**Kick-off: filtered 12.5 µL pipette tips in a hinged rack**

Laboratories running small-volume genetic tests want sterile filtered tips that clip onto the pipette instead of wedging on a cone. We will sell them as 96 tips in a hinged bench rack, 500,000 racks a year.

**Tips**
- 0.5 to 12.5 µL, with at least 5 mm of air below the filter; reach 25 mm into a tube.
- At most 5 N to attach each one.
- The pipette fitting is fixed. From its nose end: nose 3.3 mm across; O-ring 2.1 × 0.8 mm centred at 1.1 mm; flange 4.15 mm across from 5.8 to 6.8 mm; neck 3.6 mm above. A sleeve ejects the tip.

**Rack**
- 8 × 12 places at 9 mm pitch. Our loading machine needs the tips' open ends 60 mm above the bench.
- A twelve-channel pipette presses one row with 100 N; it may sink 0.5 mm.
- The user's other hand holds the pipette. The lid opens at least 110° and stays there; unlatching takes 3 to 12 N.
- Open, the lid survives a 17 N finger on its front edge, with the box held. Shut, it resists a 15 N pull, keeps out dust and splashes, and keeps every tip in place upside down.
- Other volumes will follow in the same box, told apart by colour. Refills go in by hand; releasing the old one takes at most 8 N from any finger.
- Shut: within 145 × 105 × 75 mm, stackable. Open: at most 200 mm front to back. Filled: at most 110 g.
- Use at 4 to 40 °C, with 70% ethanol wipes. Filled racks are irradiated; emptied ones see 121 °C steam for 20 minutes.

**Making it**
- Works cost: €3.00 a filled rack.
- The maker is a plastics moulder with a clean room. The largest press free for the box clamps at 750 kN. The box is assembled by hand, without fixtures, screws or glue; the machine loads the tips.

The designer's answer:

**What loads the rack**

The filled rack weighs under 1.1 N, so hands set the loads. A twelve-channel pipette puts 100 N on one row, or 8.3 N a tip. A finger on the open lid puts 17 N at the end of a long lever. A pull on the shut lid goes through its latch. Each tip sees no more than that 8.3 N, but there are 48 million a year, so their shape must suit a fast mould.

**Splitting the box**

A base and lid moulded as one piece with a living hinge would save an assembly step. Laid flat, they cover about 21,900 mm². At 40 MPa in the cavity that needs 875 kN, and the press has 750 kN. Apart, the lid needs about 460 kN and the base 415 kN.

The deck that holds the tips is a third piece. It carries the colour for the volume and lifts out for a refill, so one base and lid serve every volume.

A loose lid would need a clean place to lie and a free hand. I hinge it on the long rear side: open, the rack is 175 mm deep. Hinged on a short end, the same box would need about 240 mm, over the 200 mm allowed.

All three pieces are polypropylene (PP). Polystyrene is clearer, but it softens below 121 °C and cannot make a folding strap. PP also lets hinge, latch and tray catch be moulded in, which serves the cost aim: no metal pin, spring or screw.

**A tip that clips, seals and holds its filter**

The tip is 41 mm long: a 32 mm shank under a 9 mm collar. Three clips, parted by gaps 1 mm wide at the root, close over the flange. Their hooks leave a 3.72 mm opening, so they catch (4.15 − 3.72)/2 = 0.215 mm a side. Each clip is a curved strip about 4.1 mm long from gap root to hook. Its strain is about 3 × 0.65 × 0.215/4.1² = 2.5%, well under the 8% or so at which new PP yields; irradiated clips are to be tested.

The clips do not seal. That is left to a smooth band about 3.5 mm across lower down, which squeezes the 0.8 mm O-ring by 0.1 mm, or 12.5%. A cone below it stops the nose and guides the filter in.

The filter is bought: porous polyethylene, 2.6 × 3.5 mm. Its seat is 2.50 to 2.54 mm across, between a shoulder and a small ring. The full 12.5 µL stands about 13 mm high and the filter starts at 25 mm.

**Carrying a row without sag**

The tips hang by their collars in 4.0 mm holes. The deck is 1.2 mm thick, with ribs 1 mm wide and 6.5 mm deep between every second row and column.

Supported only at its edges, it would be too soft. Seven cross ribs sharing 100 N over 80 mm, each with 84 mm⁴ including some deck, sag 14.3 × 80³/(48 × 1,300 × 84) = 1.4 mm. So two partitions stand in the base at x = ±18 mm, midway between tip columns, and two deep tray ribs stand on them. The longest bay is then 41 mm. One rib takes about 25 N there and sags 5 × 25 × 41³/(384 × 1,300 × 84) = 0.21 mm. The deck is cut away at each end for the release tabs, so the ends are softer than this sum.

The tray's skirt stands on ledges 36 mm above the bench. With a 15 mm tray and a 9 mm collar, the tips' mouths come to 60 mm.

**Releasing the tray**

Each end has a 25 mm wide tab with a barb. The barb springs through a window in the base's wall and catches about 0.8 mm under its upper edge. Pinching both tabs frees the tray, and the deck's edge stops each tab. I estimate 4.7 N to free a barb and 6.5 N at the stop. At the stop the tab's root sees 6.5 × 13/6 = 14 MPa.

**Hinge and open stop**

The lid's ears, 1.8 mm thick, turn on 4 mm pins on the base's ends. Ramps on the pins and sloping grooves in the ears let a worker push the lid on without a fixture.

Open at 142°, the lid's rear corners lie on two fins on the base. The bench could be the stop, but then the angle would depend on what lies behind the rack. The finger's 17 N acts 85 mm from the pins and the fins hold at about 15.7 mm, so they carry 17 × 85/15.7 = 92 N together. Each pin sees about 46 N. The lid's rear corners are about 1.7 mm thick for this, against 1.2 mm in the plain walls.

**A latch that snaps sideways**

A tab that hooks down over a lip would need an exact strap length, and thin straps take a set. Instead, the tab has a window that goes over a catch of two spring cheeks. Their beads stand 0.4 mm a side wider than the window, so they flex inward and click out in front of the tab. The strain is at most about 1.5 × 1.3 × 0.4/5.1² = 3%.

The window's lower edge, 1 mm under the cheeks, holds the lid down. The tab is moulded flat, on two straps 0.25 mm thick and 1.5 mm long. Two heels bear on the base's wall, so a pull on the tab levers it off the beads and spares the straps.

**Covering and stacking**

The lid's skirt overlaps the base by 4.5 mm, and front and side ribs land on the base's rim. Its ceiling is 2.3 mm above the tips. The top is sunk 1 mm inside a rim, where corner nibs locate the next rack's feet.

**Moulds for 500,000 racks**

All four made pieces are injection moulded; at this volume the tools pay for themselves.

- **Base:** gated on the rear rim over one partition, so that the melt fronts meet beside the catch and not in it. Slides form the pins, fins and windows. Walls are 1.2 mm, and the pins are cored to avoid sinks.
- **Lid:** gated in the middle of the top and parted at the rim, where the latch lies flat. Slides form the ear holes.
- **Tray:** gated on the rear skirt into the deep ribs. The parting line steps up to each barb, and 96 pins form the holes.
- **Tip:** medical PP in a 64-cavity tool, 750,000 shots a year. The cavity leaves first, so the clips can spring outward off the core.

**Order of assembly**

1. Slide the open lid up the fins until its ears snap over the pins.
2. Press the tray into the base until both barbs click.
3. Load the tips by machine, then press a filter into each from above.
4. Shut, latch, wrap and irradiate.

**Check against the brief**

- 96 places at 9 mm, open ends at 60 mm: met.
- Air under the filter: met, about 12 mm against 5 mm.
- Reach: met, 32 mm below the collar against 25 mm.
- Attachment: estimated 4.3 N a tip; to be tested. Clip catch and seal hang on a few hundredths of a millimetre, so real fittings must be measured before the tip tool is cut.
- Ejection: estimated 6.5 N a tip; to be tested. The sleeve's diameter must be asked for, since it has to land on the collar's rim, 4.4 to 5.2 mm across.
- Row load and sag: to be tested, above all beside the end tabs.
- Lid angle: met, 142° against 110°, held by its weight.
- Unlatching: estimated 4 to 9.4 N depending on friction; to be tested. One-handed use isn't shown: the pull exceeds the rack's 0.9 N weight, so a trial must show whether a thumb on the lid's nib holds the rack still.
- 17 N on the open lid: to be tested. A push near one corner loads one fin more.
- 15 N pull on the shut lid: the straps see 15/2.63 = 5.7 MPa; the latch is to be tested.
- Upside down: met. A tip can rise about 3.3 mm with the latch's slack taken up, and its shank is 32 mm long.
- Dust and splashes: to be tested. The skirt is no seal, and the barb windows start only 0.35 mm above its lower edge.
- Tray release: estimated 6.5 N at most; to be tested.
- Shut size: met, 127.4 × 94.5 × 64.5 mm within 145 × 105 × 75 mm. Open depth: met, 175 mm of 200 mm.
- Stacking: met; the feet have about 0.4 mm of play on each side.
- Mass: met, 94 g of 110 g.
- Temperature and ethanol: PP resists 70% ethanol. It is softer at 40 °C and more brittle near 4 °C, so row sag and snaps must be tested there; warping in steam is to be tested. Filled racks must not be steamed, because the filters soften.
- Irradiation: to be tested, since it can embrittle PP at the straps, cheeks and clips. Radiation-stabilised grades must be chosen first.
- Hand assembly: no fixture, screw or glue; the lid's push-on force is to be tested.
- €3.00: not costed. It comes to 3.1 cents a place for the tip, its filter and a share of the box, so filters and moulding must be priced before release. Moulded-in hinge, latch and barbs, and one box for all volumes, serve it.

design.py (build123d, millimetres) builds the pieces and their assembly, and ends with product, the parts list, where each made piece names the folder of its shop programs. Its other words: bodies: what moves as one, the first standing still; joins: how the copies of a body hold; joints: a tree, each at 0 in the pose drawn; after: joints that move first; holds_by: the pair that keeps a setting, or hand, or load; loose: taken away before the rest moves; stops: copies that meet at the end of a range; followers: pushed along until they touch; order: each copy with the way it comes from, and how far; show: about six seconds of the product at work; comes_out: pulls right out; limbs: a latch, tab or flap that bends as part of its piece; carries: the load of its use; yearly: how many are made in a year; spec: the ratings, loads, sizes and flows of such a product.

FILE: design.py
from math import atan, degrees, pi, radians, tan

from build123d import *


PITCH, COLUMNS, ROWS = 9, 12, 8  # the 96-well grid of ANSI/SLAS 4
WALL, RIB = 1.2, 0.8
DRAFT, BASE_DRAFT, RIB_DRAFT = 1, 1.5, 0.5
SLOPE = tan(radians(DRAFT))
PLAY, LEAD = 0.25, 0.5  # running clearance and lead-in chamfers

# Base; heights are above the bench
BASE_L, BASE_W, BASE_H, BASE_R = 122, 85, 49, 4
FOOT_H = 2
POST, RECESS, ARCH_R = 9.5, 1.5, 8
LEDGE_Z = 36
PARTITION_X = 2 * PITCH
FLOOR_RIB_L, FLOOR_RIB_W, FLOOR_RIB_H = 102, 66, 1.2
JOG_L, JOG_W = 5, 32
DIMPLE_D, DIMPLE_H = 7, 0.5
PIVOT_Y, PIVOT_Z = 39.5, 33.5  # far enough back for the lid's full rear skirt to swing clear
PIN_D, PIN_L, PIN_CORE_D = 4, 2.7, 1.2
PIN_LEAD, PIN_RAMP = 1.1, 40
BOSS_D, BOSS_L = 5.5, 0.45
STOP_X, STOP_T, STOP_Z, STOP_L = 59.3, 2, 27, 6  # fins behind the rear posts
CATCH_W, CATCH_Z, CATCH_H, CHEEK_T = 6.8, 39.5, 3.5, 1.3
NOSE_L, NOSE_H, NOSE_RISE = 1.8, 1.1, 0.4
BEAD_H, BEAD_BACK, BEAD_PLAY = 0.5, 0.3, 0.2  # keep the folded latch on the catch
CHEEK_FLEX = 5  # degrees of each cheek as the latch passes
PAD_W, PAD_DRAFT = 10.5, 8
WINDOW_H = 2.6  # takes the tray's barb and lies behind the shut lid's skirt

# Tray; heights are above the ledges
TRAY_L, TRAY_W, TRAY_H, TRAY_R = 118.4, 81.4, 15, 3
STEP, STEP_Z = 0.6, 8.5
APRON_L, APRON_H, KEY_W = 80, 3.5, 3
END_APRON_L = 40
BRACE_L = 6
HOLE_D, HOLE_LEAD = 4, 0.15
TRAY_RIB, TRAY_RIB_H = 1, TRAY_H - STEP_Z
NOTCH_X, NOTCH_W = 56, 28  # the deck's edge stops a pinched tab before it yields
TAB_W, TAB_ROOT, TAB_TOP = 25, 4, 18
BARB_W, BARB_OUT, BARB_H, BARB_Z = 4, 1.4, 2.7, 11.2
TAB_X = (TRAY_L - WALL) / 2
PINCH, TRAY_LIFT = 10.2, 35  # degrees of each tab to its stop; lift that clears the base

# Lid; heights are above its rim
LID_L, LID_W, LID_H = 125.4, 89.4, 19
LID_FRONT_R, LID_REAR_R = 5, 2
LID_Z, LID_OPEN = 44.5, 142
STACK_RIM_H, PIP_D = 1, 2
EAR_R, EAR_LEAN, EAR_T, EAR_BLEND, EAR_LEAD = 5, 35, 1.8, 14, 1.1
LID_RIB_X, LID_RIB_PITCH, LID_RIB_FOOT, LID_RIB_ROOT = 35, 27, 1.6, 2.6
LATCH_W, LATCH_L, LATCH_R, EYE_W = 18.5, 16.5, 1.5, 7
STRAP_W, LUG_L = 5.25, 1.1
STRAP_L, STRAP_T = 1.5, 0.25  # living hinge
NIB_W, NIB_L, NIB_H = 4.5, 1.2, 2.5
LATCH_FOLD = 90
STRAP_R = 2 * STRAP_L / pi  # folded, each strap is a quarter circle
FOLD_Y, FOLD_Z = -(LID_W + STRAP_L) / 2 - LUG_L, (STRAP_T + STRAP_L) / 2 - STRAP_R  # one axis that brings the tab to the same place
EYE_PLAY, EYE_LEAD, EYE_LAND = 1, 0.4, 0.3
HEEL_H, HEEL_L = 3.2, 4
NECK_Y = FOLD_Y + FOLD_Z - STRAP_T - BEAD_PLAY  # the beads start just outside the folded tab
CHEEK_TOP = [(WALL - BASE_W / 2, CATCH_Z + CATCH_H), (-WALL - BASE_W / 2, CATCH_Z + CATCH_H), (NECK_Y, CATCH_Z + NOSE_H), (NECK_Y - NOSE_L, CATCH_Z + NOSE_H)]
EAR_Z = PIVOT_Z - LID_Z
LID_PLACE = Pos(0, PIVOT_Y, PIVOT_Z) * Rot(-LID_OPEN, 0, 0) * Pos(0, -PIVOT_Y, -EAR_Z)

# Tip; (radius, height above the point). 12.5 µL stand 13 high, well under the filter
TIP_L, COLLAR_H, CLIP_L = 41, 9, 5
SHOULDER_Z, CLIP_Z = TIP_L - COLLAR_H, TIP_L - CLIP_L
TIP_LIFT = 75  # clears the neighbours' collars and the lid's sweep
CLIPS, CLIP_GAP = 3, 1
FILTER_Z, FILTER_D, FILTER_L, FILTER_BEVEL = 25, 2.6, 3.5, 0.1
SEAT_LOW_R, SEAT_HIGH_R = 1.25, 1.27
TIP_OUTSIDE = [(0.47, 0), (0.7, 7), (1.2, 11), (1.88, SHOULDER_Z), (2.5, SHOULDER_Z), (2.58, TIP_L)]
TIP_BORE = [(0.2, 0), (0.4, 7), (0.85, 11), (1.12, FILTER_Z), (SEAT_LOW_R, FILTER_Z), (SEAT_HIGH_R, FILTER_Z + FILTER_L)]
TIP_RING = [(1.23, 28.7), (1.32, 29.2)]  # keeps the filter in its seat
TIP_SEAL = [(1.4, 32.6), (1.74, 33.1), (1.76, 35), (2.06, 35.9)]  # filter's funnel and fitting's stop, band for its 2.1 x 0.8 O-ring, lead-in
TIP_HOOK = [(2.1, 39.9), (1.86, 40.1), (1.86, 40.3), (2.2, TIP_L)]  # closes over the fitting's 4.15 flange


def slab(length, width, radius, z, height, draft):
    """A rounded block that narrows from z over height, up or down."""
    with BuildPart() as block:
        with BuildSketch(Plane.XY.offset(z)):
            RectangleRounded(length, width, radius) if radius else Rectangle(length, width)
        extrude(amount=height, taper=draft)
    return block.part


def base_hull(inset):
    """The tub with its four corner posts and arched recesses; inset by the wall, it is the room inside."""
    length, width, radius = BASE_L - 2 * inset, BASE_W - 2 * inset, BASE_R - inset
    with BuildPart() as hull:
        add(slab(length, width, radius, BASE_H, inset - BASE_H, BASE_DRAFT))
        fillet(hull.edges().group_by(Axis.Z)[0], 1.5 * WALL - inset)
        for plane, side in ((Plane.XZ, BASE_L), (Plane.YZ, BASE_W)):
            with BuildSketch(plane) as arch:
                Trapezoid(side - 2 * (POST - inset), LEDGE_Z - WALL + inset, 90 - RIB_DRAFT, align=(Align.CENTER, Align.MIN))
                fillet(arch.vertices().group_by(Axis.Y)[-1], ARCH_R + inset)
            extrude(amount=BASE_L, both=True, mode=Mode.SUBTRACT)
        tub = slab(length - 2 * RECESS, width - 2 * RECESS, radius, BASE_H, FOOT_H + inset - BASE_H, BASE_DRAFT).solid()
        add(tub.fillet(1.5 * WALL - inset, tub.edges().group_by(Axis.Z)[0]))
    return hull.part


def hinge_post():
    """The right rear post's hinge pin, and the fin on which the open lid lies."""
    seat = Plane((BASE_L / 2, PIVOT_Y, PIVOT_Z), x_dir=LID_PLACE.z_axis.direction, z_dir=(1, 0, 0))
    top, apex = ((LID_PLACE * Pos(0, LID_W / 2 - z * SLOPE, z)).position for z in (-STOP_L / 2, STOP_L))
    root = BASE_W / 2 - BASE_R
    with BuildPart() as post:
        with BuildSketch(Plane.YZ) as fin:
            Polygon((root, FOOT_H), (apex.Y, apex.Z), (top.Y, top.Z), (root, top.Z), align=None)
            fillet(fin.vertices().sort_by(Axis.X)[-1], STOP_T)
        extrude(amount=BASE_L)
        add(Pos(STOP_X, BASE_W / 2) * slab(STOP_T, POST, 0, STOP_Z, -STOP_Z, BASE_DRAFT), mode=Mode.INTERSECT)
        with BuildSketch(seat):
            Circle(PIN_D / 2)
        extrude(amount=PIN_L)
        # A ramp on the pin's unloaded side spreads the lid's ear
        with Locations(seat * Pos(PIN_D / 2, 0, PIN_L - PIN_LEAD) * Rot(0, PIN_RAMP, 0)):
            Box(3 * PIN_D, 2 * PIN_D, PIN_L, align=(Align.CENTER, Align.CENTER, Align.MIN), mode=Mode.SUBTRACT)
        with BuildSketch(seat.offset(BOSS_L)):
            Circle(BOSS_D / 2)
        extrude(amount=-BASE_R)
        with Locations(seat.offset(PIN_L)):
            Hole(PIN_CORE_D / 2, PIN_L + 2 * PLAY)
    return post.part


def catch_cheek():
    """The catch's right cheek: its lower edge holds the latch's eye down, and its bead springs out sideways in front of the tab."""
    root, nose, top = WALL - BASE_W / 2, NECK_Y - NOSE_L, CATCH_Z + CATCH_H
    outer, inner = CATCH_W / 2, CATCH_W / 2 - CHEEK_T
    with BuildPart() as cheek:
        with BuildSketch(Plane.XY.offset(top)):
            Polygon((inner, root), (inner, nose), (outer - PLAY, nose), (outer + BEAD_H, NECK_Y - BEAD_BACK), (outer, NECK_Y), (outer, root), align=None)
        extrude(amount=LEDGE_Z - top, taper=RIB_DRAFT)
        # Seen from the side: a gusset at the root, and a low nose that lies inside the eye's swing
        with BuildSketch(Plane.YZ):
            Polygon((root, LEDGE_Z), *CHEEK_TOP, (nose, CATCH_Z + NOSE_RISE), (NECK_Y, CATCH_Z), (NECK_Y + 2 * WALL, CATCH_Z), align=None)
        extrude(amount=CATCH_W, mode=Mode.INTERSECT)
    return cheek.part


def make_base():
    pad_h = BASE_H - CATCH_Z - CATCH_H
    with BuildPart() as base:
        add(base_hull(0))
        # Facet above the catch, drafted toward the rim
        add(slab(PAD_W, 2 * BASE_W, 0, BASE_H, -pad_h, PAD_DRAFT) & (Pos(0, (WALL - BASE_W) / 2) * slab(BASE_L, WALL, 0, BASE_H, -pad_h, -RIB_DRAFT)))
        for half in (hinge_post(), catch_cheek()):
            add(half)
            mirror(half, Plane.YZ)
        room = base_hull(WALL)
        add(room, mode=Mode.SUBTRACT)
        # Lead-in for the tray
        chamfer(base.faces().sort_by(Axis.Z)[-1].inner_wires()[0].edges(), LEAD)
        # Partitions, which carry the middle of the tray
        partition = slab(RIB, BASE_W, 0, LEDGE_Z, FOOT_H - LEDGE_Z, -RIB_DRAFT)
        add([room & (Pos(x, 0) * partition) for x in (-PARTITION_X, PARTITION_X)])
        # Windows for the tray's barbs
        with Locations((0, 0, LEDGE_Z + BARB_Z + PLAY)):
            Box(BASE_L, BARB_W + 4 * PLAY, WINDOW_H, align=(Align.CENTER, Align.CENTER, Align.MAX), mode=Mode.SUBTRACT)
        # Stiffening rib under the floor
        with BuildSketch(Plane.XY.offset(FOOT_H)):
            Rectangle(FLOOR_RIB_L, FLOOR_RIB_W)
            with GridLocations(FLOOR_RIB_L, 0, 2, 1):
                Rectangle(2 * JOG_L, JOG_W, mode=Mode.SUBTRACT)
            fillet(vertices(), 2 * RIB)
            offset(amount=-RIB, mode=Mode.SUBTRACT)
        extrude(amount=-FLOOR_RIB_H)
        # Dimple in the middle of the floor
        with Locations((0, 0, FOOT_H + WALL + DIMPLE_H / 2)):
            Cone(DIMPLE_D / 2, DIMPLE_D / 2 - WALL, DIMPLE_H)
        with Locations((0, 0, FOOT_H + DIMPLE_H / 2)):
            Cone(DIMPLE_D / 2 - DIMPLE_H, DIMPLE_D / 2 - DIMPLE_H - WALL, DIMPLE_H, mode=Mode.SUBTRACT)
    return base.part


def tray_hull(inset):
    """The stepped outside of the tray; inset by the wall, it is the room under the deck."""
    with BuildPart() as hull:
        for back, top in ((inset, STEP_Z), (inset + STEP, TRAY_H)):
            add(slab(TRAY_L - 2 * back, TRAY_W - 2 * back, TRAY_R - back, 0, top - inset, DRAFT))
    return hull.part


def tray_notches():
    """The room in which each end tab bends."""
    notch = slab(NOTCH_W, NOTCH_W, WALL, TAB_TOP, TAB_ROOT - TAB_TOP, DRAFT)
    return [Pos(side * (NOTCH_X + NOTCH_W / 2), 0) * notch for side in (-1, 1)]


def barb_flanks():
    """The room between the barbs' drafted sides."""
    return slab(TRAY_L + 2 * BARB_W, BARB_W, 0, BARB_Z, -BARB_Z, -3 * DRAFT)


def make_tray():
    under = TRAY_H - WALL
    with BuildPart() as tab:
        with Locations((TAB_X - TAB_ROOT * SLOPE, 0)):
            add(slab(WALL, TAB_W, 0, TAB_ROOT, TAB_TOP - TAB_ROOT, RIB_DRAFT))
        fillet(tab.edges().filter_by(Axis.X).group_by(Axis.Z)[-1], WALL)
        # Barb: a flat hook above, a ramp below, and under that a land drafted toward the apron's edge
        land, nose = TRAY_L / 2, TRAY_L / 2 + BARB_OUT
        with BuildSketch(Plane.XZ):
            Polygon((TAB_X, LEAD), (land, LEAD), (land + BARB_Z * SLOPE, BARB_Z - BARB_H), (nose, BARB_Z - 2 * PLAY), (nose, BARB_Z), (TAB_X, BARB_Z), align=None)
        add(extrude(amount=BARB_W, both=True, mode=Mode.PRIVATE) & barb_flanks())
    with BuildPart() as tray:
        add(tray_hull(0))
        fillet(tray.edges().group_by(Axis.Z)[-1], STEP)
        chamfer(tray.edges().group_by(Axis.Z)[0], LEAD)
        add(tray_hull(WALL), mode=Mode.SUBTRACT)
        # The skirt is cut back at the corners, which leaves four aprons to stand on
        with GridLocations(APRON_L + TRAY_L, END_APRON_L + TRAY_W, 2, 2):
            add(slab(TRAY_L, TRAY_W, 0, 0, APRON_H, 3 * DRAFT), mode=Mode.SUBTRACT)
        Cylinder(KEY_W / 2, BASE_W, rotation=(90, 0, 0), mode=Mode.SUBTRACT)
        # Ribs between every second row and column; two reach down to the partitions
        rib_l, rib_w = TRAY_L - 2 * (STEP + RIB), TRAY_W - 2 * (STEP + RIB)
        with GridLocations(0, 2 * PITCH, 1, 3):
            add(slab(rib_l, TRAY_RIB, 0, under - TRAY_RIB_H, TRAY_RIB_H, -RIB_DRAFT))
        with Locations([(k * PITCH, 0) for k in (-6, -4, 0, 4, 6)]):
            add(slab(TRAY_RIB, rib_w, 0, under - TRAY_RIB_H, TRAY_RIB_H, -RIB_DRAFT))
        with GridLocations(2 * PARTITION_X, 0, 2, 1):
            add(slab(TRAY_RIB, TRAY_W - 2 * WALL + PLAY, 0, 0, under, -RIB_DRAFT))
        # Braces keep the end aprons from twisting under the tabs
        with GridLocations(2 * TAB_X - BRACE_L - STEP, 2 * PITCH, 2, 2):
            add(slab(BRACE_L, TRAY_RIB, 0, 0, under, -RIB_DRAFT))
        add(tray_notches(), mode=Mode.SUBTRACT)
        with PolarLocations(0, 2):
            add(tab.part)
        with Locations((0, 0, TRAY_H)), GridLocations(PITCH, PITCH, COLUMNS, ROWS):
            CounterSinkHole(HOLE_D / 2, HOLE_D / 2 + HOLE_LEAD, 2 * WALL, counter_sink_angle=30)
    return tray.part


def lid_hull(inset, top):
    """The lid's walls, from its rim up to top. The rear corners keep their radius inside, so they are thick where they lie on the base's fins."""
    with BuildPart() as hull:
        with BuildSketch() as plan:
            Rectangle(LID_L - 2 * inset, LID_W - 2 * inset)
            fillet(plan.vertices().group_by(Axis.Y)[0], LID_FRONT_R - inset)
            fillet(plan.vertices().group_by(Axis.Y)[-1], LID_REAR_R)
        extrude(amount=top, taper=DRAFT)
    return hull.part


def lid_ear():
    """The right ear with its hole: thicker than the wall, into which it runs out above the rim."""
    inside, low = LID_L / 2 - WALL, EAR_Z - 2 * EAR_R
    with BuildPart() as ear:
        with BuildSketch(Plane.YZ):
            with BuildLine():
                end = CenterArc((PIVOT_Y, EAR_Z), EAR_R, 180 + EAR_LEAN, 180 - EAR_LEAN - DRAFT)
                front = PolarLine(end @ 0, -(end @ 0).Y, 90 + EAR_LEAN, length_mode=LengthMode.VERTICAL)
                Polyline(end @ 1, (LID_W / 2, 0), (LID_W / 2 - EAR_BLEND * SLOPE, EAR_BLEND), ((end @ 0).X, EAR_BLEND), front @ 1)
            make_face()
            with Locations((PIVOT_Y, EAR_Z)):
                Circle((PIN_D + PLAY) / 2, mode=Mode.SUBTRACT)
        extrude(amount=LID_L, both=True)
        with BuildSketch(Plane.XZ):
            section = ((0, 0), (0, low), (EAR_T, low), (EAR_T, STOP_L), (WALL, EAR_BLEND), (-WALL, EAR_BLEND), (-WALL, 0))
            Polygon(*[(inside + out - z * SLOPE, z) for out, z in section], align=None)
        extrude(amount=LID_W, both=True, mode=Mode.INTERSECT)
        # A sloping groove leads the pin from the ear's end to the hole
        end_z, hole_z = EAR_Z - EAR_R - 0.1, EAR_Z - PIN_D / 2
        with BuildSketch(Plane.XZ.offset(-PIVOT_Y)):
            Polygon((inside, end_z), (inside - end_z * SLOPE + EAR_LEAD, end_z), (inside, hole_z), align=None)
        extrude(amount=(PIN_D + PLAY) / 2, both=True, mode=Mode.SUBTRACT)
    return ear.part


def make_lid():
    ceiling, land = LID_H - WALL, BASE_H - LID_Z
    with BuildPart() as rib:
        with BuildSketch(Plane.XY.offset(land)):
            Rectangle(LID_RIB_FOOT + WALL / 2, RIB, align=(Align.MIN, Align.CENTER))
        with BuildSketch(Plane.XY.offset(ceiling)):
            Rectangle(LID_RIB_ROOT + WALL / 2, RIB + (ceiling - land) * SLOPE, align=(Align.MIN, Align.CENTER))
        loft()
    with BuildPart() as heel:
        with BuildSketch():
            Rectangle(RIB + 2 * HEEL_H * SLOPE, HEEL_L, align=(Align.CENTER, Align.MAX))
        with BuildSketch(Plane.XY.offset(-HEEL_H)), Locations((0, -HEEL_H * SLOPE)):
            Rectangle(RIB, RIB, align=(Align.CENTER, Align.MAX))
        loft()
    with BuildPart() as lid:
        add(lid_hull(0, LID_H + STACK_RIM_H))
        fillet(lid.edges().group_by(Axis.Z)[-1], WALL / 2)
        # The top is sunk inside a rim
        with BuildSketch(Plane.XY.offset(LID_H + STACK_RIM_H)):
            RectangleRounded(LID_L - 2.5 * WALL, LID_W - 2.5 * WALL, LID_FRONT_R - WALL)
        extrude(amount=-STACK_RIM_H, taper=10 * DRAFT, mode=Mode.SUBTRACT)
        # Two nibs in each corner of the rim locate a foot of the next rack
        shrink = 2 * (BASE_H * tan(radians(BASE_DRAFT)) - PLAY)
        with BuildSketch(Plane.XY.offset(LID_H)):
            with GridLocations(BASE_L - 1.5 * POST, 0, 2, 1):
                Rectangle(RIB, LID_W - 2 * WALL)
            with GridLocations(0, BASE_W - 1.5 * POST, 1, 2):
                Rectangle(LID_L - 2 * WALL, RIB)
            Rectangle(BASE_L - shrink, BASE_W - shrink, mode=Mode.SUBTRACT)
        extrude(amount=STACK_RIM_H)
        # Gate pip
        with BuildSketch(Plane.XY.offset(LID_H)):
            Circle(PIP_D / 2)
        extrude(amount=STACK_RIM_H, taper=3 * DRAFT)
        ear = lid_ear()
        add(ear)
        mirror(ear, Plane.YZ)
        room = lid_hull(WALL, ceiling).solid()
        add(room.fillet(WALL / 3, room.edges().group_by(Axis.Z)[-1]), mode=Mode.SUBTRACT)
        with Locations((0, 0, ceiling)):
            Cone(DIMPLE_D / 2 - WALL, DIMPLE_D / 2, DIMPLE_H / 2, align=(Align.CENTER, Align.CENTER, Align.MAX))  # gate dimple
        # Ribs that land on the base's rim
        with Locations([Location((x, (WALL - LID_W) / 2), 90) for x in (-LID_RIB_X, LID_RIB_X)]):
            add(rib.part)
        with PolarLocations((WALL - LID_L) / 2, 2), GridLocations(0, LID_RIB_PITCH, 1, 3):
            add(rib.part)
        # Those of the rear wall end higher, to swing past the rim
        with Locations([Location((x, (LID_W - WALL) / 2, PLAY), -90) for x in (-LID_RIB_X, LID_RIB_X)]):
            add(rib.part)
        # Latch, moulded flat: it folds on two straps, and its eye snaps over the catch
        eye = LUG_L + STRAP_L / 2 + LID_Z + FOLD_Z - CATCH_Z + EYE_PLAY
        edge = Plane.XY.shift_origin((0, -LID_W / 2, 0))
        with BuildSketch(edge.offset(STRAP_T - WALL)) as latch:
            Rectangle(LATCH_W, LATCH_L, align=(Align.CENTER, Align.MAX))
            fillet(latch.vertices().group_by(Axis.Y)[0], LATCH_R)
            Rectangle(LATCH_W, 2 * (LUG_L + STRAP_L), mode=Mode.SUBTRACT)
            RectangleRounded(EYE_W, 2 * eye, PLAY, mode=Mode.SUBTRACT)
        extrude(amount=WALL)
        # The eye is flared toward the catch
        with BuildSketch(edge.offset(STRAP_T - WALL)):
            RectangleRounded(EYE_W + 2 * EYE_LEAD, 2 * (eye + EYE_LEAD), PLAY + EYE_LEAD)
        extrude(amount=WALL - EYE_LAND, taper=degrees(atan(EYE_LEAD / (WALL - EYE_LAND))), mode=Mode.SUBTRACT)
        # Two heels bear on the base's wall, so that a pull on the tab levers it off the beads and spares the straps
        with Locations((0, -LID_W / 2 - LUG_L - STRAP_L, STRAP_T - WALL)), GridLocations(LATCH_W - 2 * WALL, 0, 2, 1):
            add(heel.part)
        # Each strap is a stiff lug and a short thin web
        for length, thickness in ((LUG_L, WALL), (LUG_L + STRAP_L, STRAP_T)):
            with BuildSketch(edge), Locations((0, -length)), GridLocations(LATCH_W - STRAP_W, 0, 2, 1):
                Rectangle(STRAP_W, length + WALL / 2, align=(Align.CENTER, Align.MIN))
            extrude(amount=thickness)
        # Thumb nib between the straps, with a pointed tooth under it
        with BuildSketch(edge), Locations((0, -NIB_L)):
            RectangleRounded(NIB_W, NIB_L + WALL / 2, WALL / 2, align=(Align.CENTER, Align.MIN))
        extrude(amount=NIB_H, taper=3 * DRAFT)
        with Locations(edge):
            Cone(PLAY, PIP_D / 2, NIB_L, align=(Align.CENTER, Align.CENTER, Align.MAX))
    return lid.part


def make_tip():
    with BuildPart() as tip:
        with BuildSketch(Plane.XZ):
            Polygon(*TIP_OUTSIDE, *reversed(TIP_BORE + TIP_RING + TIP_SEAL + TIP_HOOK), align=None)
        revolve(axis=Axis.Z)
        # Gaps part the collar's mouth into clips
        with BuildSketch(Plane.XY.offset(CLIP_Z)), PolarLocations(HOLE_D / 2, CLIPS, start_angle=-90):
            Rectangle(HOLE_D / 2, CLIP_GAP)
        extrude(amount=CLIP_L, taper=-3 * DRAFT, mode=Mode.SUBTRACT)
    return tip.part


def make_filter():
    with BuildPart() as plug:
        Cylinder(FILTER_D / 2, FILTER_L, align=(Align.CENTER, Align.CENTER, Align.MIN))
        chamfer(plug.edges().filter_by(GeomType.CIRCLE), FILTER_BEVEL)
    return plug.part


POINT_Z = LEDGE_Z + TRAY_H - SHOULDER_Z
TIP_PLACES = [Pos(0, 0, POINT_Z) * place for place in GridLocations(PITCH, PITCH, COLUMNS, ROWS)]

if __name__ == "__main__":
    tip, plug = make_tip(), make_filter()
    assembly = Compound(children=[
        Location() * make_base(),  # Base-1
        Pos(0, 0, LEDGE_Z) * make_tray(),  # Tray-1
        LID_PLACE * make_lid(),  # Lid-1
        *[place * tip for place in TIP_PLACES],  # Tip
        *[place * Pos(0, 0, FILTER_Z) * plug for place in TIP_PLACES],  # Filter
    ])

TIPS = [f"Tip-{k + 1}" for k in range(COLUMNS * ROWS)]
FILTERS = [f"Filter-{k + 1}" for k in range(COLUMNS * ROWS)]
LATCH_GRIP = (LID_PLACE * Pos(0, 2 - LID_W / 2 - LATCH_L, WALL / 2)).position
LID_GRIP = (LID_PLACE * Pos(LATCH_W, -LID_W / 2, LID_H / 4)).position
TAB_GRIP = [TAB_X, 0, LEDGE_Z + TAB_TOP - 1]
CHEEKS = (("left cheek", -1), ("right cheek", 1))
CHEEK_X, CHEEK_Y = (CATCH_W - CHEEK_T) / 2, -BASE_W / 2 - 0.1
COLLAR = (TIP_PLACES[0] * Pos(0, 0, CLIP_Z)).position

product = {
    "name": "Filtered clip-on pipette tips, 12.5 µL, in a hinged rack of 96",
    "yearly": 500000,
    "pieces": {
        "Base": {"folder": "base", "material": "PP", "finish": "#8f968a clear plastic"},
        "Lid": {"folder": "lid", "material": "PP", "finish": "#c9d0c6 clear plastic"},
        "Tray": {"folder": "tray", "material": "PP", "finish": "#f558b0 plastic"},
        "Tip": {"folder": "tip", "material": "PP medical", "finish": "clear"},
        "Filter": {"bought": "porous sintered polyethylene tip filter 2.6 x 3.5, hydrophobic, 20 micron", "material": "HDPE", "finish": "white plastic", "grams": 0.01},
    },
    "bodies": {"base": ["Base-1"], "lid": ["Lid-1"], "tray": ["Tray-1", *TIPS[1:], *FILTERS[1:]], "tip": [TIPS[0], FILTERS[0]]},
    "joins": [*[[f, t, "press"] for f, t in zip(FILTERS, TIPS)], *[[t, "Tray-1", "rests"] for t in TIPS[1:]],
              ["Tray-1", "Base-1", "snap"], ["Lid-1", "Base-1", "snap"]],
    "joints": [
        {"name": "lid", "type": "hinge", "on": "base", "moves": "lid", "at": [0, PIVOT_Y, PIVOT_Z], "axis": [1, 0, 0], "range": [0, LID_OPEN]},
        {"name": "tray", "type": "slide", "on": "base", "moves": "tray", "at": [0, 0, LEDGE_Z], "axis": [0, 0, 1], "range": [0, TRAY_LIFT],
         "comes_out": True, "holds_by": "hand", "after": {"left tab": PINCH, "right tab": PINCH}},  # seated, its barbs hold it; lifted, the hand
        {"name": "tip", "type": "slide", "on": "tray", "moves": "tip", "at": TIP_PLACES[0].position, "axis": [0, 0, 1], "range": [0, TIP_LIFT], "loose": True},
    ],
    "limbs": [
        {"name": "latch", "of": "Lid-1", "box": [[-LATCH_W, FOLD_Y - LATCH_L, -WALL - HEEL_H], [LATCH_W, FOLD_Y + STRAP_L / 3, 2 * WALL]],
         "at": (LID_PLACE * Pos(0, FOLD_Y, FOLD_Z)).position, "axis": [1, 0, 0], "range": [0, LATCH_FOLD], "after": {"lid": LID_OPEN}, "holds_by": ["Lid-1", "Base-1"]},
        *[{"name": name, "of": "Tray-1", "box": [[side * TAB_X - 2, -TAB_W / 2 - PLAY, TAB_ROOT + 0.1], [side * TAB_X + 2, TAB_W / 2 + PLAY, TAB_TOP + 1]],
           "at": [side * TAB_X, 0, LEDGE_Z + TAB_ROOT], "axis": [0, -side, 0], "range": [0, PINCH]} for name, side in (("left tab", -1), ("right tab", 1))],
        *[{"name": name, "of": "Base-1", "box": [[side * CHEEK_X - 2, NECK_Y - NOSE_L - 1, LEDGE_Z], [side * CHEEK_X + 2, CHEEK_Y, BASE_H]],
           "at": [side * CHEEK_X, CHEEK_Y, CATCH_Z], "axis": [0, 0, -side], "range": [0, CHEEK_FLEX]} for name, side in CHEEKS],
    ],
    "followers": [{"joint": name, "between": [name, "latch"], "toward": -1} for name, _ in CHEEKS],
    "stops": [{"joint": "lid", "at": 0, "between": ["Lid-1", "Base-1"]}, {"joint": "lid", "at": LID_OPEN, "between": ["Lid-1", "Base-1"]},
              {"joint": "tray", "at": 0, "between": ["Tray-1", "Base-1"]}, {"joint": "tip", "at": 0, "between": [TIPS[0], "Tray-1"]}],
    "order": [
        {"put": ["Base-1"]},
        {"put": ["Lid-1"], "from": LID_PLACE.z_axis.direction, "travel": 20},  # it slides up the fins, and its ears ride over the pins' ramps
        {"put": ["Tray-1"], "from": [0, 0, 1], "travel": TRAY_LIFT},
        {"put": TIPS, "from": [0, 0, 1], "travel": TIP_LIFT},
        {"put": FILTERS, "from": [0, 0, 1], "travel": 20},
    ],
    "show": [{"move": {"lid": LID_OPEN}, "seconds": 1.3}, {"move": {"latch": LATCH_FOLD}, "seconds": 0.7}, {"move": {"latch": 0}, "seconds": 0.7},
             {"move": {"lid": 0}, "seconds": 1.3}, {"move": {"tip": TIP_LIFT}, "seconds": 1.2}, {"move": {"tip": 0}, "seconds": 0.8}],
    "carries": [{"on": ["Tray-1"], "newtons": 100}],  # a twelve-channel pipette pressed home
    "spec": {
        "grams": 94,
        "mates": [["Tray-1", "pitch 9"]],
        "wetted": TIPS, "meets": ["water", "ethanol"], "range_c": [4, 40],
        "loads": [{"joint": "lid", "newtons": 17, "at": LID_GRIP}],  # a finger on the lid's front edge; pushed on its tip, the latch only folds
        "acts": [
            {"act": "unlatch", "joint": "latch", "from": LATCH_FOLD, "to": 0, "grip": "Lid-1", "at": LATCH_GRIP, "hold": "Base-1",
             "by": ["left cheek", "right cheek"], "curve": [[LATCH_FOLD, 0], [87, 0], [84, 5.8], [80, 0.5], [64, -0.3], [0, 0]], "source": "worked"},
            {"act": "swing the lid open", "joint": "lid", "from": LID_OPEN, "to": 0, "grip": "Lid-1", "at": LID_GRIP, "hold": "Base-1",
             "by": ["weight"], "curve": [[LID_OPEN, 0.09], [85, 0], [0, -0.11]], "source": "worked"},
            {"act": "tip on", "mate": "clip fitting of a 12.5 µL pipette", "grip": TIPS[0], "at": COLLAR, "hold": "Base-1",
             "by": ["clips on the fitting's flange, its O-ring in the sealing band"], "curve": [[0, 0], [2, 0], [2.8, 2.8], [3.5, 4.3], [4, 2.8]], "source": "worked"},
            {"act": "lift the tip out", "joint": "tip", "from": 0, "to": TIP_LIFT, "grip": TIPS[0], "at": COLLAR, "hold": "Base-1",
             "by": ["weight"], "curve": [[0, 0.002], [TIP_LIFT, 0.002]], "source": "worked"},
            {"act": "tip eject", "mate": "clip fitting of a 12.5 µL pipette", "grip": TIPS[0], "at": COLLAR,
             "by": ["clips on the fitting's flange, its O-ring in the sealing band"], "curve": [[0, 0], [0.2, 6.5], [0.6, 2.8], [2, 0]], "source": "worked"},
            {"act": "swing the lid shut", "joint": "lid", "from": 0, "to": LID_OPEN, "grip": "Lid-1", "at": LID_GRIP, "hold": "Base-1",
             "by": ["weight"], "curve": [[0, 0.11], [85, 0], [LID_OPEN, -0.09]], "source": "worked"},
            {"act": "fold the latch onto its catch", "joint": "latch", "from": 0, "to": LATCH_FOLD, "grip": "Lid-1", "at": LATCH_GRIP, "hold": "Base-1",
             "by": ["left cheek", "right cheek"], "curve": [[0, 0], [64, 0.6], [78, 3.4], [84, 1.5], [LATCH_FOLD, 0.7]], "source": "worked"},
            {"act": "pinch the tray's tabs", "joint": "right tab", "from": 0, "to": PINCH, "grip": "Tray-1", "at": TAB_GRIP, "hold": "Base-1",
             "by": ["right tab"], "curve": [[0, 0], [PINCH, 6.5]], "source": "worked"},  # the braced apron gives with the tab; the barb is free at 4.7 N
            {"act": "lift the tray out", "joint": "tray", "from": 0, "to": TRAY_LIFT, "grip": "Tray-1", "at": TAB_GRIP, "hold": "Base-1",
             "by": ["weight"], "curve": [[0, 0.35], [TRAY_LIFT, 0.35]], "source": "worked"},
            {"act": "lift", "mate": "hand", "grip": "Base-1", "at": [0, -BASE_W / 2, BASE_H / 2], "by": ["weight"], "curve": [[0, 0.9], [50, 0.9]], "source": "worked"},
        ],
    },
}
